Hello,

We supply toys to several large retail chains. They go over our range with us every year, and for next season they want a voice-interactive toy robot for children from three years. It is a small figure with a head, a lit face and arms that the child can pose. It obeys spoken commands, repeats what it hears, records short messages, plays tunes and dances. We expect 200,000 a year. Each chain wants its own body colour, so four colours must come from one set of parts.

It has to fit our window box: at most 110 mm wide, 105 mm deep and 145 mm high. With batteries it should stay under 350 g. It runs on three AAA cells (IEC LR03, 10.5 x 44.5 mm), so 4.5 V, and should draw no more than 2.5 W.

It plays on tables and hard indoor floors. It should travel at 0.15 m/s or more and turn on the spot. It must not fall on its face when it stops or reverses. Children will hold it back as it drives and push it along by hand, and that must not harm the drive. They also pat it on the head and sides, and it should respond. Whatever starts and stops it must work with 4 N from a small finger, wherever that finger lands on it.

It must meet EN 71-1, EN 62115 and ASTM F963. Our own rule is that nothing a child can grip may give way under a 90 N pull in any direction. It must survive falls from a table, 0.8 m. Parents change the cells, so that needs a screwdriver but must leave no loose screw, and cells put in the wrong way round must do no damage.

The factory is a normal toy maker with moulding, printing, pressing, light machining and electronics lines. Around it are suppliers for castings, springs, textiles, turned parts, motors and packaging.

Regards

## Design

## What the brief turns into

I plan for 261 g plus 35 g of cells, so 0.296 kg or 2.9 N. Four cases matter:

- a dead stop at full speed
- a held or forced wheel
- a 90 N pull on anything that can be gripped
- a 0.8 m fall: 2.9 N x 0.8 m = 2.3 J

Two small motors at 0.25 A take 2 x 0.25 x 4.5 = 2.25 W, which uses most of the power allowance.

## Choices of layout

| Question | Chosen | Alternative | Why it loses |
|---|---|---|---|
| Travel and turning | A motor for each wheel | One motor on a common axle | Cannot turn on the spot on command |
| Third support | Fixed roller behind the axle | Swivel castor | Needs room to swing behind the battery bay |
| Reduction | Four spur stages | Three stages of 4.8:1 | With the last shaft below the axle, as here, its 39-tooth wheel reaches 21.8 mm down; a 1.2 mm case wall under it would break through the belly at 22.5 |
| Type of gear | Spur | Worm | The wheel cannot turn it back, so every push by hand would wear the clutch |
| Cells | Upright behind the gearbox | Flat, crosswise | Three take 32 mm front to back and fill the roller's place |

The wheels are 55 mm across, with the roller 38.5 mm behind their axle. In a spin the roller moves straight along its own pin, so it must skid. It is therefore hard acetal.

## Not falling on its face

The cells and speaker sit at the back. I estimate the centre of mass at 6 mm behind the axle and 56 mm above the floor.

At 0.217 m/s the toy carries enough energy to lift itself v²/2g = 2.4 mm. Tipping over the wheels takes a rise of only 0.6 mm, so a dead stop could throw it over. Two round skids under the front corners of the belly stand 15.5 mm ahead of the axle and 1.2 mm off the floor. They land at about 5 degrees of pitch. The rise needed to go over them is 3.1 mm, more than the stop can supply.

Starting backwards also pitches it forward. The software must ramp a start over 0.3 s, which isn't in the model yet: 0.296 kg x 0.72 m/s² x 56 mm = 12 mN m, against the 17 mN m (2.9 N x 6 mm) that holds the roller down. A full reversal doubles the 12, and the skids take the rest.

## Drive, and hands on the wheels

Three stages of 28:8 and one of 26:10 give 111.5:1. At 8,400 rpm the wheel turns at 75 rpm, or 0.22 m/s. The motor's 0.35 mN m becomes 0.35 x 111.5 x 0.65 = 25 mN m at each wheel. Reaching full speed in 0.3 s needs 0.21 N x 27.5 mm = 6 mN m for both wheels together.

All gears are module 0.5 on 9 mm centres. The motor, first gear, wheel axis and third gear stand one above the other, and both trains mirror each other in one split case. The closed case holds the grease and keeps out dust.

A forced wheel must slip before it strips teeth. Each output gear is pressed by a 10 N spring onto a dog with six 35-degree ramps at 3.7 mm radius. With friction of 0.3 the ramps hold 47 mN m and the spring's end adds 7, so it slips at about 54. Should grease cut the friction to 0.1, it slips at about 34. Both lie above the working torque and below the motor's stall on full supply, estimated at 67 at the wheel. At 60 mN m the last mesh carries 60 / 6.5 = 9.2 N.

The half-axle's collar stops against the inside of the case. A straight outward pull of 90 N on a wheel puts 90 / 10.3 mm² = 9 MPa on the plastic there.

The same pull on one edge of a tyre bends the 3 mm half-axle with 90 x 27.5 / 2.65 mm³ = 930 MPa, and with just under 1,000 if it slants. Plain C10C would give way until the wheel leans on the body. The half-axle is therefore alloy steel, hardened and tempered to a yield of 1,080 MPa or more. It is blackened, as zinc plating can make steel this hard brittle.

## Cells that parents can change

The cells lie in a removable carrier, which stands upright in a bay in the belly plate. One M2 screw holds the cover, and a clip on its neck keeps it there. A spring pushes the carrier out. A rib in the bay refuses a carrier put in upside down, and the main board blocks a fully reversed set. One reversed cell among three would be charged by the other two and could burst. Ribs beside each plus contact therefore stand 0.6 mm above the metal: a nub, at least 0.8 mm high, reaches past them, and a flat end does not. The terminals lie 0.8 mm below the carrier's back, so a coin cannot bridge them.

## Face, ears, chest and arms

The main board, speaker and eye lamps go in the head. The lamps shine through tunnels in a black baffle behind a smoked faceplate. Copper discs under the crown and both ears sense a pat.

The chest button is a large cap over a 2.5 N switch. Two pegs take a hard push, but land 0.7 mm after a central press has clicked. A press on the edge moves the switch half as far as the edge, and needs 1.0 of the pegs' 1.2 mm.

Each arm turns on a 9 mm ball, held in the seam of the body shells and braked by a rubber pad. A tail on the ball stops the arm before it reaches the tyre.

Ball, tail and a 6 mm stem are PC. If the arm were stiff to the hand, a sideways pull there would bend the stem at 21.2 mm³ x 60 MPa / 26 mm = 49 N. A stem for 90 N would be 7.4 mm thick, and leave little of the 9 mm ball to hold. From the shoulder down the arm is therefore soft TPE, moulded over the stem's round end. They meet on about 110 mm², so a straight pull of 90 N puts 90 / 110 = 0.8 MPa on the bond. It bends toward the pull, and the stem holds 21.2 mm³ x 60 MPa / 10 mm = 127 N.

## Materials and processes

At 200,000 a year nearly every plastic piece is injection moulded. With a 20 s cycle, one cavity runs 1,110 hours a year. The body splits at the axle plane, so each shell's inner features open to the seam and need no slides. Only the head shell, face rim, two body shells and wheel caps carry the body colour.

| Pieces | Material | Process |
|---|---|---|
| Head shell, face rim, body shells, wheel caps | ABS, coloured | Injection moulding |
| Belly plate, cover, carrier, button, ears, hubs, baffle, speaker clamp, hose clips, gear case | ABS | Injection moulding |
| Faceplate | ABS, clear grade, smoked | Injection moulding |
| Arm stems, eye diffusers | PC | Injection moulding |
| Tyres, hose, shoulder pads, microphone boot | TPE | Injection moulding |
| Arms | TPE | Injection moulding over their stems |
| First and third gears, clutch dogs, roller | Acetal | Injection moulding |
| Motor pinions, second and output gears | PA6 | Injection moulding |
| Half-axles | Alloy steel 42CrMo4 | Cold heading, then hardening and tempering |
| Pins | Steel C10C | Cold heading |
| Terminals, links; bay contacts; touch discs | Brass; phosphor bronze; copper | Stamping |
| Springs | Spring steel | Coiling |
| Speaker pad | Foam | Die cutting |
| Three circuit boards | FR4 | Etched and soldered |

Every gear mesh runs acetal on PA6, so no gear runs on its own plastic.

Motors and their capacitors, speaker, microphone, lamps, switches, connectors, screws, the cover's insert and its clip are bought.

## Leads through the neck

Ten wires pass through the neck's 18.8 x 12.8 mm bore: two supply, four motor and four chest. The head is fixed, so they never flex in use. The six plugs on the main board all differ, so no two leads can be swapped. The slide switch on the back cuts everything. It is rated 1.5 A against a most of 1.2 A, should the current limit fail with both motors stalled.

## Building it and opening it

1. Press each half-axle into its bare hub, add spring, output gear and dog, then fit tyre and cap.
2. Lay motors, shafts and wheels in the rear gear case and screw on the front half.
3. Fit insert, ejector spring, roller and contacts to the belly plate, then the gearbox.
4. Screw the head to the rear shell; fit hose and main board.
5. Lay the front shell face down. Add button, chest board, microphone, pads, arms, chassis and back.
6. Plug in the leads, screw on the face, then load the cells.

For repair, four screws free the face. The eye leads have slack, so their plug can be reached.

## Check against the brief

| Target | Verdict |
|---|---|
| 110 x 105 x 145 mm | Met: 100 over the wheel caps, 95 from face to hose, 130 high |
| Under 350 g with cells | Planned at 296 g; to be weighed |
| Three AAA, 4.5 V | Met: 3 x 1.5 V; 10.8 mm pitch for 10.5 mm cells, and 47.7 mm between contacts for 44.5 mm and a spring |
| 2.5 W | Met by a current limit. Driving with eyes and sound on would take more: motors 2.25 W, white eyes 0.07 A x 4.5 V = 0.3 W, and sound on top. Held wheels would draw more still. The main board therefore measures the total and chops the motors' supply to hold it under 0.55 A, or 0.55 x 4.5 = 2.48 W; speed and the heat of a held motor have to be tested |
| 0.15 m/s, turning on the spot | Met on fresh cells at 0.22 m/s with eyes and sound off; to be tested with them on, as the current limit then slows the motors, and on spent cells |
| No fall on its face | Holds by energy, 2.4 against 3.1 mm; to be tested, as it rests on the estimated centre of mass |
| Held or pushed wheels | Clutch slips at about 54 mN m, or 34 if greased; to be tested, as friction sets it. With both wheels held, the motors would take 2 x 0.55 = 1.1 A on full supply. Chopped to 0.55 A for the two, they stall before a dry clutch slips, at 67 x √(0.55 / 1.1) = 47 mN m at most, so the clutch does not spare them from heat; how long the board may drive a held motor has to be worked out |
| Spoken commands, repeating, recording, tunes, dancing, posing | Microphone, speaker, two driven wheels and braked arms are drawn; the software isn't, so all of these are to be tested |
| Response to a pat | To be tested |
| 4 N to start and stop, anywhere | Button: 2.5 N in the middle, less at the edge; to be tested at the lower edge, where the tilted cap uses about all its side play. Slide switch: to be tested |
| 90 N pull | Arm stems hold 127 N; the soft arms and their bond to the stems to be tested. Half-axles take just under 1,000 MPa against a yield of 1,080 when one edge of a tyre is pulled. A knurl that leaves only 2.9 mm at the hub's mouth would raise that to about 1,080, so the knurl has to start further inside the hub. The hub's bore takes 4 x 90 x 27.5 / (3 x 8.2²) = 49 MPa, about where ABS yields, so it needs a longer grip or a stronger plastic; hub and case to be tested with them. Other parts to be tested |
| 0.8 m fall; EN 71-1, EN 62115, ASTM F963 | To be tested |
| Cells: tool needed, no loose screw, no harm if reversed | Tool and screw met: a 4 mm clip keeps the M2 screw in its 2.2 mm hole. The board blocks a fully reversed set; the ribs keep one reversed cell among three off its plus contact, so no current flows. To be tested with cells of several makes, as a cell that did touch would be charged by the other two and can burst |
| Four colours | Met: six pieces change colour |
| 200,000 a year | One cavity takes 1,110 of the year's 8,760 hours at the assumed 20 s cycle; machine hours for all 46 moulded pieces have to be worked out, and assembly time to be tested |

Another weak spot stays open. The skids clear the floor by only 1.2 mm, so the edge of a thick mat can stop the toy when it drives forward. The buyer has to say whether it must cross mats; if so, the skids must be raised and the tipping sum redone.

Besides the fall and the standards, three tests hold up its release: one reversed cell, the bond of the arms, and a wheel pulled at its edge.

design.py (build123d, millimetres) builds the pieces and their assembly, and ends with product, the parts list, where each made piece names the folder of its shop programs. Its other words: bodies: what moves as one, the first standing still; joins: how the copies of a body hold; joints: a tree, each at 0 in the pose drawn; holds_by: the pair that keeps a setting, or hand, or load; stops: copies that meet at the end of a range; couples: gears, screws, belts and cables; followers: pushed along until they touch; rolls: how it runs on the floor; cables: drawn only; order: each copy with the way it comes from, and how far; show: about six seconds of the product at work; along: threaded on before the wire is fixed; yearly: how many are made in a year; spec: the ratings, loads, sizes and flows of such a product; turn: leaves its place by turning; drives: what moves each axis. Part 1 of 3:

FILE: design.py
"""AT Robot: a voice-interactive toy on two driven wheels and a follower, run by three AAA cells.

Body pieces are built about the middle of the axle, head pieces about the point between the eyes,
and wheels and gears along their own z. The robot's left is +x.
"""
import math
from functools import cache

from build123d import *


WALL, RIB, DRAFT, SEAM = 1.7, 1.1, 0.6, 0.1
RIGHT, BACK, UP = Vector(1, 0, 0), Vector(0, 1, 0), Vector(0, 0, 1)
SIDES = (1, -1)

# Bosses for 2.2 mm tapping screws
BOSS_D, PILOT_D, CLEAR_D, WELL_D, WELL_WALL = 4.6, 1.75, 2.4, 4.8, 1.2

# Wheels
TYRE_R, TYRE_IN, TYRE_OUT, TREAD_RIBS, TREAD_DEPTH, TREAD_GAP = 27.5, 35.8, 42.2, 58, 0.6, 1.3
HUB_IN, HUB_FLANGE_R, HUB_RIM_R, HUB_WALL = 34.3, 26, 24.5, 1.5
TYRE_KEYS, KEY_WIDE, KEY_HIGH = 6, 1.4, 0.9
CAP_R, CAP_EDGE, CAP_APEX = 26.7, 0.7, 50
CAP_SCREW_R, CAP_SCREW_SEAT, CAP_BOSS_END = 15, 37.3, 38.7
SCOOP_R, SCOOP_LONG, SCOOP_WIDE, SCOOP_DEEP = 19, 24, 5, 0.8

# Head: half the outline of the face (x, z), and the shell's rows (y, half width, top, bottom)
EYE_Z, EYE_X, EYE_D = 97, 25, 14.5
FACE = ((0, -28.5), (10, -28.4), (19, -28.2), (26, -27.7), (30.5, -26.7), (34.2, -24.6), (37, -21), (39, -15), (40, -6.5), (39.8, 2), (39, 11.5),
        (38, 17), (36.8, 20.7), (35, 23.2), (32.3, 24.9), (28, 26), (20, 26.9), (10, 27.4), (0, 27.5))
HEAD_ROWS = ((-30, 45, 32.5, -32.3), (-15, 44.7, 32.1, -32), (0, 44.3, 31.4, -31.7), (15, 43.6, 30.1, -31.3), (27, 42.1, 28.2, -30.5),
             (37, 39.2, 25.2, -28.7), (44, 34.8, 21.3, -25.4), (48, 28.8, 16.4, -20.5), (50, 20, 10.5, -14))
HEAD_SEAM, HEAD_BACK, HEAD_FLOOR = HEAD_ROWS[0][0], HEAD_ROWS[-1][0], HEAD_ROWS[2][3]
RIM_WIDE, RIM_FRONT = 4.7, -34
PLATE_APEX, PLATE_R, PLATE_WALL = -33.6, 300, 1.7
BAFFLE_FRONT, BAFFLE_BACK, BULKHEAD_BACK = -28.2, -27.2, -25.9
TUNNEL_MOUTH = BAFFLE_FRONT - 1.6  # short of the faceplate, which lands on its welded rim alone
BAFFLE_SCREWS, BAFFLE_BOSS_END, BAFFLE_SEAT = ((0, 19), (0, -19)), -21.5, -20.1
HEAD_SCREWS, HEAD_JOINT, HEAD_SEAT = ((33, 14), (-33, 14), (30, -22), (-30, -22)), 2, 4
EAR_D, EAR_X, EAR_Z, EAR_RISE, EAR_SEAT_R, EAR_YAW, EAR_DIP = 28.6, 43.9, -4, 3.7, 85, 2.1, 1.5
EAR_PEG_X, EAR_PEG_D, EAR_GRIP, EAR_POCKET, STAKE_D, STAKE_HIGH = 11.3, 2.4, 1.4, 1, 3.8, 0.8
PANEL_LINE, PANEL_ARC_R, PANEL_ARC, GROOVE_WIDE, GROOVE_DEEP = ((-19.5, 21), (-16.5, 17.5), (0, 17), (0, -26)), 18.5, (-40, 45), 0.6, 0.3  # (y, z); the arc's start and size
CHEEK_DIMPLE = (-10, -24)
TOUCH_D, TOUCH_T, CROWN_Y, CROWN_Z, CROWN_TILT = 16, 0.3, 4, 29, 4.3
VENTS, VENT_PITCH, VENT_WIDE, VENT_HIGH = 7, 3, 1.4, 8
SPEAKER_D, SPEAKER_Z, SPEAKER_FACE, SPEAKER_DEEP, CLAMP_X, CLAMP_T = 28, 7, 39.5, 5, 19, 1.6
FOAM_D, FOAM_T, FOAM_SQUEEZE = 12, 1.5, 0.5
CLAMP_Y = SPEAKER_FACE - SPEAKER_DEEP - FOAM_T + FOAM_SQUEEZE

# Boards: length, width, thickness, the y of the underside, and screw holes
BOARD_CORNER = 2
MAIN_BOARD, MAIN_Y, MAIN_SCREWS = (56, 36, 1.6), 25.6, ((24.5, 0), (-24.5, 0))
EYE_BOARD, EYE_BOARD_Y, EYE_SCREWS = (60, 14, 1.2), -14.8, ((13, 0), (-13, 0))
CHEST_BOARD, CHEST_Y, CHEST_SCREWS = (48, 12, 1), -12.2, ((20.5, 0), (-20.5, 0))
# JST PH and ZH headers: pitch, length past the end pins, depth, height, and height with the plug in
SERIES = {"PH": (2, 1.95, 4.5, 6, 8), "ZH": (1.5, 1.5, 3.5, 4.5, 5.6)}
SOCKET_WALL, SOCKET_FLOOR = 0.55, 1.5
# Headers on the main board (series, ways, x, y), no two alike so that leads cannot be swapped, and rows of wire holes on the small boards
SOCKETS = {"supply": ("PH", 2, -20, -14), "motors": ("PH", 4, -7, -14), "chest": ("ZH", 4, 9, -14), "speaker": ("ZH", 2, 21, 14), "eyes": ("PH", 5, -13, 14), "touch": ("PH", 3, 2, 14)}
EYE_WIRES, CHEST_WIRES = ((-3, 0), (-1, 0), (1, 0), (3, 0)), ((9, 4), (11.5, 4))

# Body: rows (z, half width, front, back, fullness in front, hollow of the belly)
BODY_ROWS = ((-23, 32.5, 14.5, 31, 0.8, 3.5), (-20.5, 33, 18, 34.5, 0.8, 3.2), (-17, 33.3, 21.3, 37.5, 0.8, 2), (-12, 33.4, 24.6, 40.3, 0.8, 0.5),
             (-6, 33.5, 27, 42, 0.8, 0), (0, 33.5, 28.1, 43, 0.75, 0), (7, 33.5, 28.3, 43.3, 0.7, 0), (14, 33.4, 27, 43.3, 0.6, 0), (21, 32.8, 24.8, 43, 0.45, 0),
             (27, 31, 22.8, 42, 0.35, 0), (31.5, 29, 21.5, 40.8, 0.3, 0), (34.5, 27.8, 20.4, 39.5, 0.3, 0), (37, 26, 18.6, 37.5, 0.3, 0))
BODY_TOP, BODY_BOTTOM, BACK_FULLNESS, BODY_DRAFT = 36.5, -22.7, 0.35, 1.1
BELLY_X, BELLY_FRONT_TOP, BELLY_REAR_TOP, BELLY_CORNER, BELLY_BOTTOM = 30.3, -11.2, -14, 10, -22.5
SKID_X, SKID_Y, SKID_R, SKID_WIDE, SKID_CLEAR = 28, -15.5, 3, 2, 1.2
BELLY_SLOTS, SLOT_PITCH, SLOT_WIDE, SLOT_Y = 12, 3.5, 1.7, (-20.6, -13)
CRESCENT_X, CRESCENT_LOW, CRESCENT_TOP, CRESCENT_FLOOR = 14.7, -10, -7.5, -23.4
MIC_Z, MIC_SLOT, MIC_DISH, MIC_DISH_FLOOR = -1.7, (4.5, 1.5), (8, 3), -27.3
MIC_D, MIC_LONG, MIC_SEAT, BOOT_D, BOOT_LIP = 6, 2.7, -25.4, 8, 1
DIMPLE_X, DIMPLE_Z = 29.8, -6
BUTTON = ((0, -10.2), (5, -10.1), (9.5, -9.7), (12.8, -8.5), (14.7, -6.2), (15.4, -3.2), (15.6, 0), (15.4, 3.3), (14.6, 6.2), (12.6, 8.4), (9.3, 9.6), (5, 10.1), (0, 10.2))
BUTTON_Z, BUTTON_PROUD, PIP_PITCH, PIP_Z = 21.3, 0.6, 4.6, -6.3
BUTTON_STOP, BUTTON_PLAY, BUTTON_GAP, BUTTON_OVERTRAVEL, TACT_HIGH, TACT_TRAVEL = -17.5, 0.2, 0.25, 0.7, 5, 0.25
BUTTON_TRAVEL = BUTTON_GAP + TACT_TRAVEL
COLLAR, NECK_SEAT = (19, 17), EYE_Z + HEAD_FLOOR - TYRE_R
NECK, NECK_FLANGE, NECK_TOP, NECK_SCREW = (11, 8), (13.5, 10.5), 41.9, (10.8, 44.5)
NECK_LUGS, NECK_PLAY, YOKE_SCREW, YOKE_T = {-1: 3.6, 1: 7.8}, 0.25, (16.2, 45.2), 2.4
YOKE_Z = TYRE_R + YOKE_SCREW[1] - EYE_Z
BODY_SCREW, CASE_EAR, LUG_T = (26.5, -8.3), 1.8, 1.8

# Arms: each ball lies on ribs in the seam of the body shells, braked by a rubber pad
ARM_PIVOT, ARM_BALL_D, ARM_STEM_D, ARM_ROLL = (24.8, 30.7), 9, 6, 17
CUP_RIBS, REAR_CUP_RIB = (1, -2.4), -3.1
MOUTH_RISE, MOUTH_YAW, MOUTH_LIFT = 21.5, 14, 6.5  # the stem's way out of the socket, and how far it swings and lifts each way
TAIL_D, TAIL_LONG, LOWEST_DROP = 3.6, 6, 9  # a tail on the ball meets a ledge before the arm meets the tyre
PAD_D, PAD_WAIST, PAD_T, PAD_SQUEEZE = 5, 3, 1.2, 0.3
PAD_RIB_X = ARM_PIVOT[0] - ARM_BALL_D / 2 + PAD_SQUEEZE - PAD_T - RIB / 2
ARM_OUT, SHOULDER_D, HAND_D, ARM_D = 9.8, 10, 9.8, 9
SHOULDER, HAND = (ARM_OUT, -1.3), (ARM_OUT, -26.6)
ARM_POSE = {1: (17, 8.5), -1: (-1.5, 9)}  # swung out, lowered
ARM_RANGE = {1: {"tilt": [-12, 1], "lean": [-1, 14], "turn": [-20, 8]}, -1: {"tilt": [-1, 11.5], "lean": [-0.5, 11], "turn": [-26, 1.5]}}  # as far as the socket, the head and the chest allow

# Hose on the back, switch and follower
HOSE_Y, HOSE_TOP, HOSE_LOW, HOSE_BOW, HOSE_D, HOSE_RIB_D, HOSE_RIBS = 44, 82, 45, 12.5, 7.4, 9, 17
HOSE_COLLAR_D, HOSE_PEG_D, HOSE_NECK_D, HOSE_FLANGE, HOSE_CATCH, CLIP_D, CLIP_T = 10.6, 8.5, 5, 2.5, 40.2, 12, 1.6
SWITCH_Z, SWITCH_Y, SWITCH_SCREW_X, SWITCH_TRAVEL = 3, 36.5, 7.5, 3
FOLLOWER_R, FOLLOWER_WIDE, FOLLOWER_Y, FOLLOWER_PIN_D, FORK_X, FORK_TOP = 9, 5.4, 38.5, 2, 5, -7.3
FOLLOWER_Z = FOLLOWER_R - TYRE_R
# Two prongs of the rear shell slide into a hood on the fork, and carry the back of the belly plate
HOOD_Y, HOOD_WIDE, HOOD_HIGH, HOOD_WALL, HOOD_DRAFT = (35, 39.7), 5.2, 5, 1.5, 3
PRONG_X, PRONG_PLAY, PRONG_LEAD = 1.8, 0.2, 0.8
HOOD_CEILING = FORK_TOP + HOOD_HIGH

# Gear trains, 28/8 x 28/8 x 28/8 x 26/10 = 111.5 : 1. Shafts stand one centre distance apart; spans are along x
MODULE, BACKLASH, CENTRES = 0.5, 0.14, 9
PINION, WHEEL, LAST_PINION, OUTPUT = (8, 0.4), (28, -0.4), (10, 0.3), (26, -0.3)  # teeth, shift
PIN_D, PIN_PLAY, PIN_END_PLAY, SHORT_PIN, LONG_PIN, LOW_PIN_X = 1.5, 0.12, 0.3, 17, 22.4, 5.45
PINION_X, FIRST_X, SECOND_X, THIRD_X = (0.9, 3.9), (0.9, 3.1, 6.6), (3.9, 6.3, 10.1), (7.1, 9.9, 15.5, 20.7)
DOG_X, DOG_D, OUTPUT_X = (13.9, 16), 9.6, (16, 19.8)
DOG_TEETH, DOG_R, DOG_HIGH, DOG_RAMP, DOG_END_PLAY = 6, (3, 4.4), 0.5, 35, 0.3
CLUTCH_SPRING_X, CLUTCH_SPRING_D, CLUTCH_WIRE = (18.4, 24.4), 5.2, 0.6
AXLE_D, AXLE_END_D, AXLE_X, AXLE_COLLAR_X, AXLE_COLLAR_D = 3, 2.4, (12.1, 42.5), (24.4, 25.4), 5.2
MOTOR_X, MOTOR_Z, MOTOR_D, MOTOR_FLAT, MOTOR_LONG, MOTOR_BOSS_D, MOTOR_TAB_Y = 5.4, 2 * CENTRES, 15.5, 12, 18.6, 4.6, 5  # size 030
CASE = ((22.5, -17.9), (22.5, -4.2), (26.9, -4.2), (26.9, 9), (25.3, 9), (25.3, 25.4))
CASE_WALL, CASE_DEEP, CASE_SCREWS = 1.2, 9.4, ((13, 8.6), (-13, 8.6), (15.5, -15), (-15.5, -15))
CASE_RIBS = ((4.3, 5.4, 13, 24.6), (6.9, 9.4, 7.6, 12), (2.5, 3.6, -3, 1.4), (4.5, 6.9, -17.2, -7.6), (10.3, 13.6, -2.8, 2.8), (18.5, 19.6, 7.6, 12), (21, 22, -12, -6))
SPIGOT_D, SPIGOT_END, MOUNT_Z, MOUNT_FACE, CRADLE_Y = 6.4, 33.7, -7, -CASE_DEEP - 0.3, 6.5

# Cells (IEC LR03), their carrier and the bay under the body
CELL_LONG, CELL_PITCH, CELL_Y, CELL_SPRING, CELL_SPRING_D, CELL_WIRE = 44.3, 10.8, 18.2, 3.4, 5.5, 0.4
STRIP, STRIP_BEND, TAB_WIDE, TERMINAL_LEGS, TERMINAL_LUG = 0.3, 0.6, 6.6, (28, 9.4), (0.5, 0.4, 1)
CHANNEL_RUN_OUT = 3  # a terminal's channel runs on past its tip, so that the bay contact's flank clears the carrier
ANCHOR_AT, ANCHOR_WIDE, ANCHOR_LEGS = 3, 4, (0.3, 2.2)
LINK, LINK_TAB, LINK_BEND, LINK_FOLD = (18, 7), 3, 0.2, 1.4
LINK_NOTCH = (2.85, -1.3)  # the far corner of the notch beside the tab
# Ribs beside the plus contacts at the carrier's top (1) and bottom (-1), lower than a cell's nub, keep off the flat end of a reversed cell
PLUS_RIBS, PLUS_RIB_HIGH = {1: ((-16.3, -14.65), (-8.1, -7.05), (5.4, 6.95), (14.65, 16.3)), -1: ((-5.4, -3.85), (2.7, 3.75))}, 0.6
CARRIER_X, CARRIER_Y, CARRIER_WALL, CARRIER_LOW, KEY_X = 17.4, (13, 24.6), 1.2, -20.9, CELL_PITCH / 2
CARRIER_BACK = CARRIER_Y[1] + 1.1  # stands 0.8 above the terminals, so that no coin or pin can bridge them
CARRIER_HALF = (CELL_LONG + CELL_SPRING) / 2 + STRIP + CARRIER_WALL
CARRIER_Z = CARRIER_LOW + CARRIER_HALF
EJECTOR_TOP = CARRIER_Z + CARRIER_HALF + CELL_SPRING
BAY, BAY_Y, BAY_TOP, BAY_WALL = (35.4, 13.4), 19.45, 30, 1.3
BAY_STOP_X, BAY_STOP_HIGH = 16.5, 9  # two ribs under the rear shell's roof keep the bay from swinging back onto the switch
COVER, COVER_T, COVER_SCREW_X, COVER_SEAT, TONGUE_WIDE = (41, 17), 1.5, 24.3, -20.7, 8
COVER_TOP, INSERT_SEAT, INSERT_D, INSERT_LONG = -18.7, -16.2, 3, 3
INSERT_FLANGE_D, INSERT_FLANGE_T = 4.8, 0.5
CAPTIVE_LONG, CAPTIVE_THREAD, CAPTIVE_NECK_D = 8, 3.5, 1.5  # the neck takes an E-clip, DIN 6799 1.5
EJECTOR, EJECTOR_D, EJECTOR_WIRE = (0, 18.5), 7.6, 0.45
CONTACT_Y, CONTACT_Z, CONTACT_WIDE = 31.8, -14.5, 4.8
CONTACT_LEGS, CONTACT_BENDS, CONTACT_HOLE = (7.1, 5, 10.8, 2.5), (90, -18, 45), 4.5


def slope(angle):
    return math.tan(math.radians(angle))


def facing(at, way):
    """The plane at a point that looks along way, with its x as near the robot's x as it can be."""
    return Plane(at, x_dir=BACK if abs(Vector(way).X) > 0.9 else RIGHT, z_dir=way)


def post(tip, way, long, d, draft=DRAFT):
    """A boss or a hole, d across at its tip, that widens along way."""
    if not draft:
        return Solid.make_cylinder(d / 2, long, Plane(tip, z_dir=way))
    return Solid.make_cone(d / 2, d / 2 + long * slope(draft), long, Plane(tip, z_dir=way))


def blade(tip, way, long, wide, high, draft=DRAFT):
    """A rib or a slot, wide x high at its tip, that widens along way."""
    grow = long * slope(draft)
    wedge = Solid.make_wedge(wide, long, high, -grow, -grow, wide + grow, high + grow)
    return wedge.moved(facing(tip, way).location * Rot(90, 0, 0) * Pos(-wide / 2, 0, -high / 2))


def pilot(mouth, way, deep, d=PILOT_D):
    """The blind hole for a tapping screw, with its lead-in."""
    return post(mouth, way, deep, d + 0.1, -DRAFT) + post(mouth, way, 0.3, d + 0.6, -45)


def bore(low, high, d, lead=0.2):
    """A hole along z with a lead-in at each end."""
    return post((0, 0, low), UP, high - low, d, 0) + post((0, 0, low), UP, lead, d + 2 * lead, -45) + post((0, 0, high), -UP, lead, d + 2 * lead, -45)


def bar(x, y, z):
    """The box between three pairs of limits."""
    return Solid.make_box(*(abs(b - a) for a, b in (x, y, z)), Plane((min(x), min(y), min(z))))


def layer(low, high):
    """All that lies between two heights, drafted both ways from the seam of the body shells."""
    fall = min(60 * slope(BODY_DRAFT), (high - low) / 2 - 0.1)
    far = fall / slope(BODY_DRAFT)
    corners = [(0, low), (far, low + fall), (far, high - fall), (0, high), (-far, high - fall), (-far, low + fall)]
    return Solid.extrude(Face(Wire.make_polygon([(-60, y, z) for y, z in corners])), RIGHT * 120)


def oval(half_axes, low, high, grow=0):
    """An upright elliptic cylinder."""
    rim = Edge.make_ellipse(half_axes[0] + grow, half_axes[1] + grow, Plane.XY.offset(low))
    return Solid.extrude(Face(Wire([rim])), UP * (high - low))


def lens(long, wide, deep):
    """A spindle along x that cuts a lens-shaped scoop, deep under z = 0."""
    radius = (wide**2 / 4 + deep**2) / (2 * deep)
    bow = (long**2 / 4 + deep**2) / (2 * deep)
    end = 0.6 * long
    arc = Edge.make_three_point_arc((-end, 0, end**2 / (2 * bow) - radius), (0, 0, -radius), (end, 0, end**2 / (2 * bow) - radius))
    half = Face(Wire([arc, *Wire.make_polygon([arc @ 1, (end, 0, 0), (-end, 0, 0), arc @ 0], close=False).edges()]))
    return Solid.revolve(half, 360, Axis.X).moved(Pos(0, 0, radius - deep) * Rot(180, 0, 0))


# ---------------------------------------------------------------- Skins

@cache
def stations(half):
    """Points round a symmetric outline in the xz plane, each with its outward normal."""
    curve = Edge.make_spline([Vector(x, 0, z) for x, z in half], tangents=[RIGHT, -RIGHT])
    right = [(curve @ (k / 24), BACK.cross(curve % (k / 24))) for k in range(25)]
    return right + [tuple(Vector(-v.X, 0, v.Z) for v in station) for station in right[-2:0:-1]]


def loop(points):
    way = (points[1] - points[-1]) / 2
    return Wire([Edge.make_spline([*points, points[0]], tangents=[way, way], parameters=list(range(len(points) + 1)), scale=False)])


def even(rows, count):
    """Rows at even steps, on curves through the given ones that never overshoot them."""
    steps = [math.hypot(b[0] - a[0], max(abs(v - u) for u, v in zip(a[1:], b[1:]))) for a, b in zip(rows, rows[1:])]
    rates = [[(v - u) / h for u, v in zip(a, b)] for a, b, h in zip(rows, rows[1:], steps)]
    slopes = [rates[0], *([2 * p * q / (p + q) if p * q > 0 else 0 for p, q in zip(a, b)] for a, b in zip(rates, rates[1:])), rates[-1]]
    out = []
    for i in range(count):
        s, k = i * sum(steps) / (count - 1), 0
        while k < len(steps) - 1 and s > steps[k]:
            s, k = s - steps[k], k + 1
        t, h = s / steps[k], steps[k]
        out.append([(1 + 2 * t) * (1 - t) ** 2 * a + t * (1 - t) ** 2 * h * p + t * t * (3 - 2 * t) * b + t * t * (t - 1) * h * q for a, b, p, q in zip(rows[k], rows[k + 1], slopes[k], slopes[k + 1])])
    return out


def outline(half, y, grow=0):
    return loop([point + normal * grow + BACK * y for point, normal in stations(half)])


def stack(half, *levels):
    """A solid through an outline that is grown by so much at each (y, grow)."""
    return Solid.make_loft([outline(half, y, grow) for y, grow in levels], ruled=True)


def head_section(y, half_wide, top, bottom, inset=0):
    grown = [(point + normal * RIM_WIDE, normal) for point, normal in stations(FACE)]
    wide, high, low = max(p.X for p, _ in grown), max(p.Z for p, _ in grown), min(p.Z for p, _ in grown)
    return loop([Vector(p.X * half_wide / wide, y, bottom + (p.Z - low) * (top - bottom) / (high - low)) - n * inset for p, n in grown])


@cache
def head_skin(inset=0):
    """The head behind its rim; with an inset, the room inside, which runs out past the seam."""
    rows, sections = even(HEAD_ROWS, 15), []
    for k, (y, half_wide, top, bottom) in enumerate(rows):
        before, after = rows[max(k - 1, 0)], rows[min(k + 1, len(rows) - 1)]
        lean = math.atan2((before[2] - before[3] - after[2] + after[3]) / 2, after[0] - before[0])
        sections.append(head_section(y - inset * (math.sin(lean) if k else 0.3), half_wide, top, bottom, inset * math.cos(lean)))
    return Solid.make_loft(sections)


def quarter(z, half_wide, deep, fullness, hollow, side, way):
    lean = deep * slope(BODY_DRAFT)
    poles = [(half_wide, 0), (half_wide - lean * fullness, deep * fullness), (half_wide - lean, deep), (half_wide - lean, deep), (half_wide * fullness, deep - hollow), (0, deep - hollow)]
    return Edge.make_bezier(*[Vector(side * x, way * y, z) for x, y in poles])


@cache
def drum(way, inset=0):
    """The front (-1) or rear (1) half of the body's skin, or what lies an inset under it, which runs out past the seam."""
    rows, sections = even(BODY_ROWS, 16), []
    for k, (z, half_wide, front, back, fullness, hollow) in enumerate(rows):
        before, after = rows[max(k - 1, 0)], rows[min(k + 1, len(rows) - 1)]
        across = [inset * math.hypot(1, (after[i] - before[i]) / (after[0] - before[0])) for i in (1, 2, 3)]
        x = half_wide - across[0]
        shape = (front - across[1], fullness, hollow) if way < 0 else (back - across[2], BACK_FULLNESS, 0)
        closing = [(x, 0, z), (x, -way * inset, z), (-x, -way * inset, z), (-x, 0, z)] if inset else [(x, 0, z), (-x, 0, z)]
        sections.append(Wire([quarter(z, x, *shape, 1, way), quarter(z, x, *shape, -1, way), *Wire.make_polygon(closing, close=False).edges()]))
    return Solid.make_loft(sections)


def body_skin(way, inset=0):
    return drum(way, inset) & layer(BODY_BOTTOM + inset, BODY_TOP - inset)


def on_chest(x, z):
    """The point of the chest that is seen at x, z from the front, and its normal."""
    return drum(-1).faces().filter_by(lambda f: f.center().Y < -5 and f.center().X > 1)[0].find_intersection_points(Axis((x, -60, z), BACK))[0]


# ---------------------------------------------------------------- Head

def ear_place(side):
    return Rot(0, 0, 90 - 90 * side) * Pos(EAR_X, 0, EAR_Z) * Rot(0, EAR_DIP, side * EAR_YAW) * Plane.YZ.location


def ear_bed():
    """The cylinder that the ears lie on."""
    return post((-40, 0, -EAR_SEAT_R), RIGHT, 80, 2 * EAR_SEAT_R, 0).rotate(Axis((0, 0, -EAR_SEAT_R), RIGHT), 180)


def ear_opening(side):
    """An ear's shallow seat, the holes for its two pegs and the one for its lead."""
    seat = post((0, 0, -3), UP, 33, EAR_D - 0.1, 4) - ear_bed()
    holes = [post((x, 0, -2.5), UP, 4, d, 0) for x, d in ((EAR_PEG_X, EAR_PEG_D + 0.15), (-EAR_PEG_X, EAR_PEG_D + 0.15), (0, 10))]
    return seat.fuse(*holes).moved(ear_place(side))


@cache
def side_trim():
    """On the left of the head: the panel line through the ear, the arc behind the ear and the dimple under it."""
    with BuildPart() as lines:
        with BuildSketch(Plane.YZ.offset(30)):
            with BuildLine():
                FilletPolyline(*PANEL_LINE, radius=3)
                CenterArc((0, EAR_Z), PANEL_ARC_R, *PANEL_ARC)
            trace(line_width=GROOVE_WIDE)
        extrude(amount=20)
        add(head_skin(GROOVE_DEEP), mode=Mode.SUBTRACT)
    point, normal = head_skin().find_intersection_points(Axis((60, *CHEEK_DIMPLE), -RIGHT))[0]
    return [*lines.solids(), lens(6, 2, 0.4).moved(Plane(point, x_dir=BACK - normal * normal.Y, z_dir=normal).location)]


def neck_way(grow=0):
    """The strip of the head's floor from the rim to the neck, along which the head slides on."""
    long = 2 - HEAD_SEAM
    return blade((0, 0, HEAD_FLOOR - 1), -BACK, long, 2 * (NECK[0] + SEAM + grow), 7)


def neck_hole():
    return oval(NECK, HEAD_FLOOR - 4.5, HEAD_FLOOR + 2.5, SEAM)


def head_wells():
    """Screw wells, hose socket and speaker vents in the back of the head."""
    hose = (0, HOSE_Y, HOSE_TOP - EYE_Z)
    return [*[post((x, HEAD_SEAT, z), BACK, 50, WELL_D) for x, z in HEAD_SCREWS],
            *[post((x, HEAD_JOINT, z), BACK, 3, CLEAR_D, 0) for x, z in HEAD_SCREWS],
            post(hose, BACK, 8, HOSE_COLLAR_D + 0.4, 12), post(hose, -BACK, HOSE_Y - HOSE_CATCH, HOSE_PEG_D + SEAM, 0),
            *[blade(((k - (VENTS - 1) / 2) * VENT_PITCH, HEAD_BACK - 3.5, SPEAKER_Z + 1), BACK, 5, VENT_WIDE, VENT_HIGH, 2) for k in range(VENTS)]]


def make_head_shell():
    speaker = Vector(0, SPEAKER_FACE, SPEAKER_Z)
    posts = [(x, MAIN_Y, z) for x, z in MAIN_SCREWS] + [(side * CLAMP_X, CLAMP_Y, SPEAKER_Z) for side in SIDES]
    yoke = [Vector(side * YOKE_SCREW[0], YOKE_T, YOKE_Z) for side in SIDES]
    with BuildPart() as seat:  # the speaker's ring
        add(post(speaker - BACK * 2, BACK, 16, SPEAKER_D + 0.3 + 2 * RIB))
        add([post(speaker, -BACK, 3, SPEAKER_D + 0.2, 1), post(speaker, BACK, 15, SPEAKER_D - 1.4, -DRAFT)], mode=Mode.SUBTRACT)
    with BuildPart() as room:
        add(head_skin(WALL))
        add([post((x, HEAD_JOINT, z), BACK, 50, WELL_D + 2 * WELL_WALL) for x, z in HEAD_SCREWS], mode=Mode.SUBTRACT)
        add([post(tip, BACK, 30, BOSS_D) for tip in posts], mode=Mode.SUBTRACT)
        for tip in yoke:  # a boss for the neck's yoke, on a rib that also stiffens the neck's slot
            add([post(tip, BACK, 45, BOSS_D - 0.4), blade(tip - UP * 4, BACK, 45, RIB, 6), blade((tip.X, BULKHEAD_BACK + 1, HEAD_FLOOR + 2), BACK, 28, 0.6, 3.6, 0.5)], mode=Mode.SUBTRACT)
        add([seat.part, post((0, HOSE_CATCH, HOSE_TOP - EYE_Z), BACK, 12, CLIP_D + 0.2, 12)], mode=Mode.SUBTRACT)
    with BuildPart() as shell:
        add(head_skin())
        add(room.part, mode=Mode.SUBTRACT)
        add([pilot(tip, BACK, 11) for tip in posts + yoke], mode=Mode.SUBTRACT)
        add(head_wells(), mode=Mode.SUBTRACT)
        add([ear_opening(side) for side in SIDES], mode=Mode.SUBTRACT)
        add([*side_trim(), *[cut.mirror(Plane.YZ) for cut in side_trim()]], mode=Mode.SUBTRACT)
        add(neck_way() + neck_hole(), mode=Mode.SUBTRACT)
    return shell.part


def rim_hollows():
    """What is cored out of the bulkhead's bosses from the front."""
    return [*[post((x, HEAD_JOINT - 10.5, z), -BACK, 20, 2.6, 1.5) for x, z in HEAD_SCREWS],
            *[post((x, BAFFLE_BOSS_END, z), -BACK, 7, BOSS_D + 0.3, 1) for x, z in BAFFLE_SCREWS]]


def make_face_rim():
    seam = HEAD_ROWS[0]
    with BuildPart() as tongue:  # closes the head's floor in front of the neck
        with BuildSketch(Plane.YZ):
            Polygon((HEAD_SEAM, seam[3] + 0.1), (0, HEAD_FLOOR + 0.1), (0, HEAD_FLOOR + 1.3), (HEAD_SEAM, seam[3] + 2.3), align=None)
        extrude(amount=20, both=True)
        add(neck_way(-SEAM), mode=Mode.INTERSECT)
        add([blade((side * 5, 0, HEAD_FLOOR + WALL + NECK_PLAY - 0.5), -BACK, -HEAD_SEAM, RIB - 0.3, 1, BODY_DRAFT) for side in SIDES])  # wedge under the neck's flange
        add(neck_hole(), mode=Mode.SUBTRACT)
        add(bar((-20, 20), (-3, 1), (-40, 0)), mode=Mode.SUBTRACT)
    with BuildPart() as rim:
        add(Solid.make_loft([outline(FACE, RIM_FRONT, 1.7), outline(FACE, RIM_FRONT + 0.6, 2.5), head_section(HEAD_SEAM - 0.7, *seam[1:], 0.1), head_section(*seam)], ruled=True))
        add(Solid.make_loft([head_section(HEAD_SEAM, *seam[1:], WALL + SEAM), head_section(BULKHEAD_BACK, *seam[1:], WALL + 0.4)], ruled=True))
        add(tongue.part)
        add(stack(FACE, (RIM_FRONT - 0.3, 1.3), (RIM_FRONT + 1.4, 0.25), (BAFFLE_BACK, 0.15)), mode=Mode.SUBTRACT)
        add([post((x, HEAD_JOINT, z), -BACK, HEAD_JOINT - BULKHEAD_BACK, BOSS_D, 1.7) for x, z in HEAD_SCREWS])
        add([post((x, BAFFLE_SEAT, z), -BACK, BAFFLE_SEAT - BULKHEAD_BACK, BOSS_D + 2.8, 1) for x, z in BAFFLE_SCREWS])
        add(rim_hollows(), mode=Mode.SUBTRACT)
        add([pilot((x, HEAD_JOINT, z), -BACK, 9) for x, z in HEAD_SCREWS], mode=Mode.SUBTRACT)
        add([post((x, BAFFLE_SEAT, z), -BACK, 2, CLEAR_D, 0) for x, z in BAFFLE_SCREWS], mode=Mode.SUBTRACT)
        with BuildSketch(Plane.XZ.offset(-BULKHEAD_BACK)):  # windows for the light tunnels and for lightness
            SlotCenterToCenter(2 * EYE_X, EYE_D + 4)
            with GridLocations(30, 36, 2, 2):
                RectangleRounded(17, 11, 2)
        extrude(amount=2, mode=Mode.SUBTRACT)
    return rim.part


def face_dome(inset=0):
    return Solid.make_sphere(PLATE_R - inset).moved(Pos(0, PLATE_APEX + PLATE_R, 0))


def make_faceplate():
    with BuildPart() as room:
        add(stack(FACE, (RIM_FRONT - 1, -1.5), (BAFFLE_FRONT + 1, -1.3)))
        add(face_dome(PLATE_WALL), mode=Mode.INTERSECT)
    with BuildPart() as plate:
        add(stack(FACE, (RIM_FRONT - 1, -0.1), (BAFFLE_FRONT, 0.05)))
        add(face_dome(), mode=Mode.INTERSECT)
        add(room.part, mode=Mode.SUBTRACT)
    return plate.part


def make_light_baffle():
    """Blacks out the face but for two tunnels, and carries the eye board."""
    board_y = EYE_BOARD_Y - EYE_BOARD[2]
    mouth, throat = TUNNEL_MOUTH, board_y - 1.2
    with BuildPart() as baffle:
        add(stack(FACE, (BAFFLE_FRONT, 0.05), (BAFFLE_BACK, 0)))
        add(stack(FACE, (BAFFLE_FRONT - 0.5, -1.5), (BAFFLE_FRONT, -1.45)))
        add([post((x, BAFFLE_BOSS_END, z), -BACK, BAFFLE_BOSS_END - BAFFLE_BACK, BOSS_D) for x, z in BAFFLE_SCREWS])
        add([post((x, board_y, z), -BACK, board_y - BAFFLE_BACK, BOSS_D) for x, z in EYE_SCREWS])
        for side in SIDES:
            with BuildSketch(Plane.XY):
                with Locations((side * EYE_X, 0)):
                    Polygon((0, mouth), (EYE_D / 2 + 1, mouth), (EYE_D / 2 + RIB, BAFFLE_BACK), (3.2 + RIB, throat), (0, throat), align=None)
            revolve(axis=Axis((side * EYE_X, 0, 0), BACK))
        add([eye_tunnel().moved(eye_place(side)) for side in SIDES], mode=Mode.SUBTRACT)
        add([pilot((x, BAFFLE_BOSS_END, z), -BACK, 5.8) for x, z in BAFFLE_SCREWS], mode=Mode.SUBTRACT)
        add([pilot((x, board_y, z), -BACK, 10) for x, z in EYE_SCREWS], mode=Mode.SUBTRACT)
    return baffle.part


def eye_place(side):
    return Location((side * EYE_X, TUNNEL_MOUTH, 0), (90, 0, 0))


def eye_tunnel():
    """The room in a light tunnel, from its mouth inward: a seat for the diffuser, then a cone to the lamp."""
    long = EYE_BOARD_Y - EYE_BOARD[2] - 1.2 - TUNNEL_MOUTH
    corners = [(0, 0), (EYE_D / 2, 0), (EYE_D / 2, -2.2), (EYE_D / 2 - 0.5, -2.2), (EYE_D / 2 - 0.55, -3.5), (3.2, -long), (0, -long)]
    return Solid.revolve(Face(Wire.make_polygon([(r, 0, z) for r, z in corners])), 360, Axis.Z)


def make_eye_diffuser():
    """Spreads the lamp's light over the whole eye."""
    with BuildPart() as diffuser:
        with BuildSketch(Plane.XZ):
            Polygon((0, 0), (0, -1), (EYE_D / 2 - 1.1, -1), (EYE_D / 2 - 1, -2.2), (EYE_D / 2 - 0.25, -2.2), (EYE_D / 2 + 0.04, -1.9), (EYE_D / 2 + 0.04, 0), align=None)
        revolve()
    return diffuser.part


def make_ear(staked=True):
    dome_r = (EAR_D**2 / 4 + (EAR_RISE - 0.5) ** 2) / (2 * (EAR_RISE - 0.5))
    with BuildPart() as ear:
        with BuildSketch(Plane.XZ):
            with BuildLine():
                Polyline((0, EAR_RISE), (0, -2), (EAR_D / 2 + 0.05, -2), (EAR_D / 2, 0.5))
                TangentArc((0, EAR_RISE), (EAR_D / 2, 0.5), tangent=(1, 0))
            make_face()
        revolve()
        with Locations((0, 0, EAR_RISE - dome_r)):  # the panel line runs on across it
            Torus(dome_r, GROOVE_DEEP, rotation=(0, 90, 0), mode=Mode.SUBTRACT)
        add(ear_bed(), mode=Mode.SUBTRACT)
        add(post((0, 0, EAR_POCKET), -UP, 3, TOUCH_D + 0.6, 3), mode=Mode.SUBTRACT)
        proud = 0 if staked else STAKE_HIGH * (STAKE_D / EAR_PEG_D) ** 2
        add([post((side * EAR_PEG_X, 0, 0.3), -UP, 0.3 + EAR_GRIP + proud, EAR_PEG_D, 0) for side in SIDES])
        if staked:
            add([post((side * EAR_PEG_X, 0, -EAR_GRIP), -UP, STAKE_HIGH, STAKE_D, 0) for side in SIDES])
    return ear.part


def make_touch_plate():
    with BuildPart() as plate:
        with BuildSketch():
            Circle(TOUCH_D / 2)
        extrude(amount=TOUCH_T)
    return plate.part


def make_speaker_pad():
    """Keeps the speaker from buzzing in its seat."""
    with BuildPart() as pad:
        with BuildSketch():
            Circle(FOAM_D / 2)
        extrude(amount=FOAM_T)
    return pad.part


def make_speaker_clamp():
    with BuildPart() as clamp:
        with BuildSketch():
            SlotCenterToCenter(2 * CLAMP_X, 7)
            Circle(7)
            with GridLocations(2 * CLAMP_X, 1, 2, 1):
                Circle(CLEAR_D / 2, mode=Mode.SUBTRACT)
        extrude(amount=CLAMP_T)
    return clamp.part


# ---------------------------------------------------------------- Body

def belly_opening(way, grow=0):
    """What the belly plate takes of the front or the rear shell."""
    top = BELLY_FRONT_TOP if way < 0 else BELLY_REAR_TOP
    with BuildPart() as opening:
        with BuildSketch(facing((0, 0, top - 12), BACK * way)):
            RectangleRounded(2 * (BELLY_X + grow), 24 + 2 * grow, BELLY_CORNER + grow if way < 0 else 6 + grow)
        extrude(amount=50, taper=DRAFT)
    return opening.part


def arm_socket(side):
    """The ball's seat and its mouth, whose rim stops the stem when the arm is swung or pressed down."""
    way = Vector(side * math.cos(math.radians(MOUTH_RISE)), 0, math.sin(math.radians(MOUTH_RISE)))
    seat = facing((side * ARM_PIVOT[0], 0, ARM_PIVOT[1]), way)
    across = lambda out, swing: 2 * out * slope(swing) + ARM_STEM_D / math.cos(math.radians(swing))
    with BuildPart() as mouth:
        for out in (1.5, 6):
            with BuildSketch(seat.offset(out)):
                RectangleRounded(across(out, MOUTH_YAW), across(out, MOUTH_LIFT), ARM_STEM_D / 2)
        loft(ruled=True)
    return [Solid.make_sphere(ARM_BALL_D / 2).moved(seat.location), mouth.part]


def seam_openings():
    """Holes that lie half in each body shell: axle spigots, arm sockets and the neck's bore."""
    return [*[post((side * 30, 0, 0), RIGHT * side, 5, SPIGOT_D + 0.2, 0) for side in SIDES], *arm_socket(1), *arm_socket(-1), oval(NECK, BODY_TOP - 4, NECK_TOP, -1.6)]


def body_shell(way, inner_features):
    """What both body shells have: the wall, the collar and the flanged neck."""
    half = bar((-50, 50), (0, way * 60), (-30, 60))
    with BuildPart() as room:
        add(body_skin(way, WALL))
        add(inner_features, mode=Mode.SUBTRACT)
    with BuildPart() as neck:
        add(oval(COLLAR, BODY_TOP - 1, NECK_TOP) & layer(0, NECK_SEAT))
        add(oval(NECK, BODY_TOP - 1, NECK_TOP - 1))
        add(oval(NECK_FLANGE, BODY_TOP, NECK_TOP + 1) & layer(NECK_SEAT + WALL + NECK_PLAY, NECK_TOP))
        add(half, mode=Mode.INTERSECT)
    with BuildPart() as shell:
        add(body_skin(way))
        add(room.part, mode=Mode.SUBTRACT)
        add(neck.part)
        add([belly_opening(way), *seam_openings()], mode=Mode.SUBTRACT)
        for side in SIDES:  # lugs for the neck screws
            with BuildSketch(facing((side * NECK_SCREW[0], 0, NECK_SCREW[1]), BACK * way)):
                Circle(BOSS_D / 2)
                with Locations((0, way * 1.7)):
                    Rectangle(3, 3.4)
            extrude(amount=NECK_LUGS[way], taper=DRAFT)
    return shell.part


def crescent(y, grow=0):
    """The scoop over the belly plate, from its floor at y outward."""
    def rim(y, g):
        ends = [(side * (CRESCENT_X + g), y, CRESCENT_LOW + 0.3) for side in SIDES]
        top = Edge.make_spline([ends[0], (10, y, CRESCENT_TOP - 0.7 + g), (0, y, CRESCENT_TOP + g), (-10, y, CRESCENT_TOP - 0.7 + g), ends[1]], parameters=[0, 1, 3, 5, 6])
        foot = [(side * (CRESCENT_X + g), y, CRESCENT_LOW - g) for side in SIDES]
        return Wire([top, *Wire.make_polygon([ends[1], foot[1], foot[0], ends[0]], close=False).edges()])
    return Solid.make_loft([rim(y, grow), rim(y - 7, grow + 0.15)], ruled=True)


def chest_recesses():
    """The crescent, the microphone's dish and slot, and a dimple at each side."""
    with BuildPart() as port:
        with BuildSketch(facing((0, MIC_DISH_FLOOR - 1.5, MIC_Z), BACK)):
            SlotOverall(MIC_DISH[0] + 0.8, MIC_DISH[1] + 0.8)
        extrude(amount=1.5, taper=20)
        with BuildSketch(facing((0, MIC_SEAT, MIC_Z), -BACK)):
            SlotOverall(*MIC_SLOT)
        extrude(amount=2.5)
    point, normal = on_chest(DIMPLE_X, DIMPLE_Z)
    dimple = lens(10, 1.6, 0.35).moved(Plane(point, x_dir=UP - normal * normal.Z, z_dir=normal).location)
    return [crescent(CRESCENT_FLOOR), port.part, dimple, dimple.mirror(Plane.YZ)]


def button_bore():
    return stack(BUTTON, (-30, BUTTON_PLAY + 0.15), (BUTTON_STOP, BUTTON_PLAY)).moved(Pos(0, 0, BUTTON_Z))


def make_front_shell():
    boss_y, board_y = -CASE_EAR - LUG_T, CHEST_Y - CHEST_BOARD[2]
    bosses = [(side * BODY_SCREW[0], boss_y, BODY_SCREW[1]) for side in SIDES]
    posts = [(x, board_y, BUTTON_Z + z) for x, z in CHEST_SCREWS]
    mic, pads = Vector(0, MIC_SEAT, MIC_Z), [Vector(side * PAD_RIB_X, 0, ARM_PIVOT[1]) for side in SIDES]
    features = [*[post(tip, -BACK, 28, BOSS_D) for tip in bosses + posts],
                stack(BUTTON, (-30, BUTTON_PLAY + 1.45), (BUTTON_STOP, BUTTON_PLAY + 1.2)).moved(Pos(0, 0, BUTTON_Z)),
                post(mic + BACK * 4.5, -BACK, 9, BOOT_D + 2 * RIB), crescent(CRESCENT_FLOOR + 1.3, 1.5),
                *[blade(pad + UP * 2, -BACK, 30, RIB, 10) for pad in pads],
                *[blade((side * (PAD_RIB_X + 6), 0, ARM_PIVOT[1] + z), -BACK, 30, 12, RIB) for side in SIDES for z in CUP_RIBS]]
    with BuildPart() as shell:
        add(body_shell(-1, features))
        for side, pad in zip(SIDES, pads):  # the pad's rib reaches past the seam, so that it holds the pad on its own
            add(blade(pad + Vector(0, 3, 0.3), -BACK, 3, RIB - 0.1, 6.5))
            add([post(pad - RIGHT, RIGHT, 2, PAD_WAIST, 0), blade(pad, BACK, 4, 2, PAD_WAIST, 3), post(pad + RIGHT * side * 0.6, RIGHT * side, 2, PAD_D + 0.4, 0)], mode=Mode.SUBTRACT)
        add([button_bore(), post(mic, BACK, 5, BOOT_D - 0.2), *chest_recesses()], mode=Mode.SUBTRACT)
        add([*[pilot(tip, -BACK, 17) for tip in bosses], *[pilot(tip, -BACK, 8) for tip in posts]], mode=Mode.SUBTRACT)
        add([post((side * NECK_SCREW[0], 0, NECK_SCREW[1]), -BACK, NECK_LUGS[-1], CLEAR_D, 1) for side in SIDES], mode=Mode.SUBTRACT)
    return shell.part


def fork_notch():
    return blade((0, 47, FORK_TOP + SEAM - 6), -BACK, 15, 2 * FORK_X + 2 * SEAM, 12)


def fork_prongs():
    """They end short of the hood's front wall and pass under its roof, with a lead-in."""
    high = HOOD_HIGH - PRONG_PLAY
    with BuildPart() as prongs:
        add([blade((side * PRONG_X, HOOD_Y[0] + PRONG_PLAY, FORK_TOP + high / 2), BACK, 7, RIB, high) for side in SIDES])
        chamfer(prongs.edges().filter_by(Axis.X).group_by(Axis.Y)[0], PRONG_LEAD)
    return prongs.solids()


def back_wells():
    """Screw wells, and the holes for the hose and the switch."""
    return [*[post((side * BODY_SCREW[0], 2 * CASE_EAR, BODY_SCREW[1]), BACK, 40, WELL_D) for side in SIDES],
            *[post((side * BODY_SCREW[0], CASE_EAR, BODY_SCREW[1]), BACK, 3, CLEAR_D, 0) for side in SIDES],
            post((0, HOSE_CATCH, HOSE_LOW - TYRE_R), BACK, 5, HOSE_PEG_D + SEAM),
            blade((0, 41, SWITCH_Z), BACK, 4, 3.4 + SWITCH_TRAVEL, 3.4, 3), blade((0, 42.6, SWITCH_Z), BACK, 2, 10, 6, 20)]


def make_rear_shell():
    hose = Vector(0, HOSE_Y, HOSE_LOW - TYRE_R)
    posts = [(side * SWITCH_SCREW_X, SWITCH_Y, SWITCH_Z) for side in SIDES]
    tabs = [(side, z) for side in SIDES for z in (5.5, 12)]
    stops = [(side * BAY_STOP_X, BAY_Y + BAY[1] / 2 + BAY_WALL + SEAM, BODY_TOP - BAY_STOP_HIGH / 2) for side in SIDES]
    ledge = ARM_PIVOT[1] + TAIL_LONG * (math.sin(math.radians(LOWEST_DROP)) + slope(DRAFT)) + TAIL_D / 2
    features = [*[post((side * BODY_SCREW[0], CASE_EAR, BODY_SCREW[1]), BACK, 40, WELL_D + 2 * WELL_WALL) for side in SIDES],
                *[post(tip, BACK, 8, BOSS_D - 0.4) for tip in posts], post((0, HOSE_CATCH, hose.Z), BACK, 3, CLIP_D - 0.6, 3),
                *fork_prongs(), *[blade(tip, BACK, 16, RIB - 0.1, BAY_STOP_HIGH) for tip in stops],
                *[blade((side * 31.5, 0, z), BACK, 36, 4.4, RIB) for side, z in tabs],
                *[blade((side * ARM_PIVOT[0], 0, ledge + 2), BACK, 45, 7, 4) for side in SIDES],
                *[blade((side * (ARM_PIVOT[0] + 2), 0, ARM_PIVOT[1] + REAR_CUP_RIB), BACK, 45, 12, RIB - 0.1, 0.5) for side in SIDES]]
    with BuildPart() as shell:
        add(body_shell(1, features))
        add([blade((side * 30.45, -2.5, z), BACK, 2.5, 2.2, RIB - 0.1) for side, z in tabs])  # locate the front shell
        add(post(hose, -BACK, 1.6, HOSE_COLLAR_D + 0.4, 30))
        with BuildSketch(Plane.XZ):  # the yoke that the head is screwed to
            with Locations(YOKE_SCREW):
                Circle(BOSS_D / 2 + 0.2)
                with Locations((-2.7, 0)):
                    Rectangle(5.4, BOSS_D + 0.4)
                Circle(CLEAR_D / 2, mode=Mode.SUBTRACT)
            mirror(about=Plane.YZ)
        extrude(amount=-YOKE_T)
        add([fork_notch(), *back_wells(), *[pilot(tip, BACK, 5.2, 1.6) for tip in posts]], mode=Mode.SUBTRACT)
        add([pilot((side * NECK_SCREW[0], 0, NECK_SCREW[1]), BACK, 6.7) for side in SIDES], mode=Mode.SUBTRACT)
    return shell.part

def cover_outline(grow=0):
    with BuildSketch() as sketch:
        with Locations((0, BAY_Y)):
            RectangleRounded(COVER[0] + 2 * grow, COVER[1] + 2 * grow, 1.5 + grow)
        with Locations((COVER_SCREW_X - 3, BAY_Y)):
            SlotCenterToCenter(6, 7.4 + 2 * grow)
    return sketch.sketch.face()


def cover_slab(low, high, grow=0):
    return Solid.extrude(cover_outline(grow).moved(Pos(0, 0, low)), UP * (high - low))


def bay_room():
    """The carrier's room; the rib in its back wall keeps a reversed carrier out."""
    deep = BAY_TOP - BELLY_BOTTOM
    key = blade((KEY_X, CARRIER_BACK, 3), UP, BAY_TOP - 2, 1, 3.4)
    return blade((0, BAY_Y, BAY_TOP), -UP, deep, *BAY) - key


def ejector_pocket():
    """A spring on this pocket's peg holds the carrier against the cover, and pushes it out when the cover is off."""
    top = (*EJECTOR, EJECTOR_TOP)
    return post(top, -UP, 3.6, EJECTOR_D + 0.8, 2) - post(top, -UP, 1.2, EJECTOR_D - 2 * EJECTOR_WIRE + 0.1, 0)


def fork_hood():
    """Stands on the fork, just inside the rear shell."""
    front, back = HOOD_Y[0] - HOOD_WALL, HOOD_Y[1]
    return blade((0, (front + back) / 2, HOOD_CEILING + HOOD_WALL), -UP, HOOD_HIGH + HOOD_WALL + 0.5, HOOD_WIDE + 2 * HOOD_WALL, back - front)


def hood_room():
    """Opens to the back for the prongs, and down into the follower's pocket for its core."""
    front, back = HOOD_Y[0], HOOD_Y[1] + 0.05
    return blade((0, (front + back) / 2, HOOD_CEILING), -UP, HOOD_HIGH + 1.5, HOOD_WIDE, back - front, HOOD_DRAFT)


def belly_hollows():
    """What opens downward in the belly plate."""
    screw = Vector(COVER_SCREW_X, BAY_Y, INSERT_SEAT)
    lug_slots = [blade((side * BODY_SCREW[0], -CASE_EAR - LUG_T / 2, BODY_SCREW[1] + CLEAR_D / 2), -UP, 17, CLEAR_D, LUG_T + 0.4) for side in SIDES]
    return [bay_room(), cover_slab(BELLY_BOTTOM - 1, BELLY_BOTTOM + COVER_T, 0.15), *lug_slots,
            post((screw.X, screw.Y, COVER_TOP), -UP, 3, 7.3, 2), post(screw, -UP, INSERT_SEAT - COVER_TOP, 4.6, 2), post(screw, UP, INSERT_LONG, INSERT_D, 0), ejector_pocket(),
            bar((-COVER[0] / 2 - 0.15, -17), (BAY_Y - TONGUE_WIDE / 2 - 0.2, BAY_Y + TONGUE_WIDE / 2 + 0.2), (BELLY_BOTTOM, BELLY_BOTTOM + 3.3)),
            blade((0, FOLLOWER_Y + 1, FORK_TOP - 1.4), -UP, 16, FOLLOWER_WIDE + 0.5, 2 * FOLLOWER_R + 3), hood_room()]


def belly_slots():
    return [blade(((k - (BELLY_SLOTS - 1) / 2) * SLOT_PITCH, sum(SLOT_Y) / 2, -13), -UP, 11, SLOT_WIDE - 0.15, SLOT_Y[1] - SLOT_Y[0]) for k in range(BELLY_SLOTS)]


def contact_slots():
    return [blade((side * CELL_PITCH, CARRIER_BACK + 1.2, CONTACT_Z + 3), UP, 45, CONTACT_WIDE + 0.5, 4) for side in SIDES]


def follower_bore():
    return post((-FORK_X - 1, FOLLOWER_Y, FOLLOWER_Z), RIGHT, 2 * FORK_X + 2, FOLLOWER_PIN_D - 0.03, 0)


def skid(side):
    """A round toe under the belly's front corner."""
    low = SKID_CLEAR - TYRE_R
    with BuildPart() as toe:
        with BuildSketch(Plane.YZ):
            with Locations((SKID_Y, low + SKID_R)):
                Circle(SKID_R)
            Polygon((SKID_Y - SKID_R - 0.6, -18.2), (SKID_Y, low + SKID_R), (-5, BELLY_BOTTOM + 0.5), align=None)
            make_hull()
        extrude(amount=side * BELLY_X)
        add(blade((side * SKID_X, SKID_Y, low - 0.1), UP, 10, SKID_WIDE, 30, 1), mode=Mode.INTERSECT)
    return toe.part


def gearbox_seat():
    """Two cradles that the gearbox drops into, and the forked lug that it is screwed to."""
    (wide, bottom), down = CASE[0], BELLY_BOTTOM + WALL - 0.5
    cradles = [blade((0, y, bottom + 4), -UP, bottom + 4 - down, 2 * wide + 5, 1) - blade((0, y, bottom + 0.05), UP, 5, 2 * wide, 3, 8) for y in (CRADLE_Y, -CRADLE_Y)]
    y, top = MOUNT_FACE - LUG_T / 2, MOUNT_Z + 2.6
    return [*cradles, blade((0, y, top), -UP, top - down, 6.2, LUG_T - 0.06) - blade((0, y, MOUNT_Z - CLEAR_D / 2), UP, 5, CLEAR_D, 3, 2)]


def make_belly_plate():
    """The chassis: it carries the gearbox, the battery bay, the follower's fork, the skids and the lugs for the body screws."""
    floor = BELLY_BOTTOM + WALL
    contacts = [(side * CELL_PITCH, CONTACT_Y, CONTACT_Z) for side in SIDES]
    above = lambda z: bar((-50, 50), (-50, 60), (z, 50))
    waist = Vector(0, 35, BELLY_REAR_TOP)
    with BuildPart() as fork:
        with BuildSketch(Plane.YZ):
            Polygon((26, -21.5), (41, -21.5), (42.9, -18.5), (43, waist.Z), (42.9, FORK_TOP), (26, FORK_TOP), align=None)
        extrude(amount=FORK_X + 1, both=True)
        cheeks = [blade(waist, way, 8, 2 * FORK_X, 30, -DRAFT) for way in (UP, -UP)]
        add(cheeks[0] + cheeks[1] + (blade(waist - UP * 8, UP, 8, 2 * FORK_X + 0.2, 30, -DRAFT) & drum(1, WALL / 2)), mode=Mode.INTERSECT)
    with BuildPart() as belly:
        for way in SIDES:
            pan = drum(way) & belly_opening(way, -SEAM) & above(BELLY_BOTTOM)
            add(pan + [skid(side) for side in SIDES if way < 0] - (drum(way, WALL) & above(floor)))
        add([fork.part, fork_hood(), *gearbox_seat()])
        add(blade((0, BAY_Y, BAY_TOP + BAY_WALL), -UP, BAY_TOP + BAY_WALL - floor + 0.5, BAY[0] + 2 * BAY_WALL, BAY[1] + 2 * BAY_WALL))
        add(cover_slab(floor - 0.5, floor + 1.2, 1.3))
        add([post((COVER_SCREW_X, BAY_Y, top), -UP, top + 0.5 - floor, d, 1) for top, d in ((COVER_TOP + 1.3, 9.4), (INSERT_SEAT + INSERT_LONG, 6.8))])
        add(post((*EJECTOR, EJECTOR_TOP + 1), -UP, 3.5, EJECTOR_D + 2.9, 2))
        add([post(tip, -UP, 6.6, BOSS_D) for tip in contacts])
        add([blade((side * BODY_SCREW[0], -CASE_EAR - LUG_T / 2, -5), -UP, -4.5 - floor, 6.2, LUG_T - 0.1) for side in SIDES])
        add([*belly_hollows(), *belly_slots(), *contact_slots(), follower_bore()], mode=Mode.SUBTRACT)
        add([pilot(tip, -UP, 5.4, 1.6) for tip in contacts], mode=Mode.SUBTRACT)
        add(bar((-24, -19.8), (BAY_Y - TONGUE_WIDE / 2 - 0.2, BAY_Y + TONGUE_WIDE / 2 + 0.2), (floor, floor + 2)), mode=Mode.SUBTRACT)
    return belly.part


def make_battery_cover():
    """A tongue at one end, and at the other a screw that a clip on its neck keeps in the cover."""
    end, screw = -COVER[0] / 2, Vector(COVER_SCREW_X, BAY_Y, COVER_SEAT)
    tongue = BELLY_BOTTOM + WALL + 0.05
    with BuildPart() as cover:
        add(cover_slab(BELLY_BOTTOM, BELLY_BOTTOM + COVER_T))
        with BuildSketch(Plane.XZ.offset(-BAY_Y)):
            Polygon((end, tongue - 1), (end + 2.2, tongue - 1), (end + 1.2, tongue + 1.2), (end - 2.2, tongue + 1.2), (end - 2.2, tongue + 0.3), (end - 1.9, tongue), (end, tongue), align=None)
        extrude(amount=TONGUE_WIDE / 2, both=True)
        add(post((screw.X, screw.Y, COVER_TOP), -UP, 2.5, 7, 2))
        add([post(screw, -UP, 2, 4.4, 2), post(screw, UP, COVER_TOP - COVER_SEAT, 2.2, 0)], mode=Mode.SUBTRACT)
    return cover.part


def make_chest_button():
    """Its stem stands clear of the switch; two pegs land beside the board's screws and take a hard push, but only after a press on its edge has clicked."""
    here = Pos(0, -BUTTON_PROUD, -BUTTON_Z)
    board_y = CHEST_Y - CHEST_BOARD[2]
    switch_y, peg_y = board_y - TACT_HIGH - BUTTON_GAP, board_y - BUTTON_TRAVEL - BUTTON_OVERTRAVEL
    with BuildPart() as room:
        add(stack(BUTTON, (-32, -1.6), (BUTTON_STOP + 2, -1.3)))
        add(drum(-1, 1.5).moved(here), mode=Mode.INTERSECT)
        add(post((0, switch_y, 0), -BACK, 10, 2.6, 1), mode=Mode.SUBTRACT)
    with BuildPart() as button:
        add(stack(BUTTON, (-32, -0.05), (BUTTON_STOP, 0.1)))
        add(drum(-1).moved(here), mode=Mode.INTERSECT)
        add(stack(BUTTON, (BUTTON_STOP, 1.3), (BUTTON_STOP + RIB, 1.35)))
        add(room.part, mode=Mode.SUBTRACT)
        add([blade((side * 15.7, peg_y, 0), -BACK, 2.5, 1.4, 5) for side in SIDES])
        for x in (-PIP_PITCH, 0.01, PIP_PITCH):
            point, normal = on_chest(abs(x), BUTTON_Z + PIP_Z)
            with Locations((x, point.Y - BUTTON_PROUD + 0.5, PIP_Z)):
                Sphere(0.9)
    return button.part
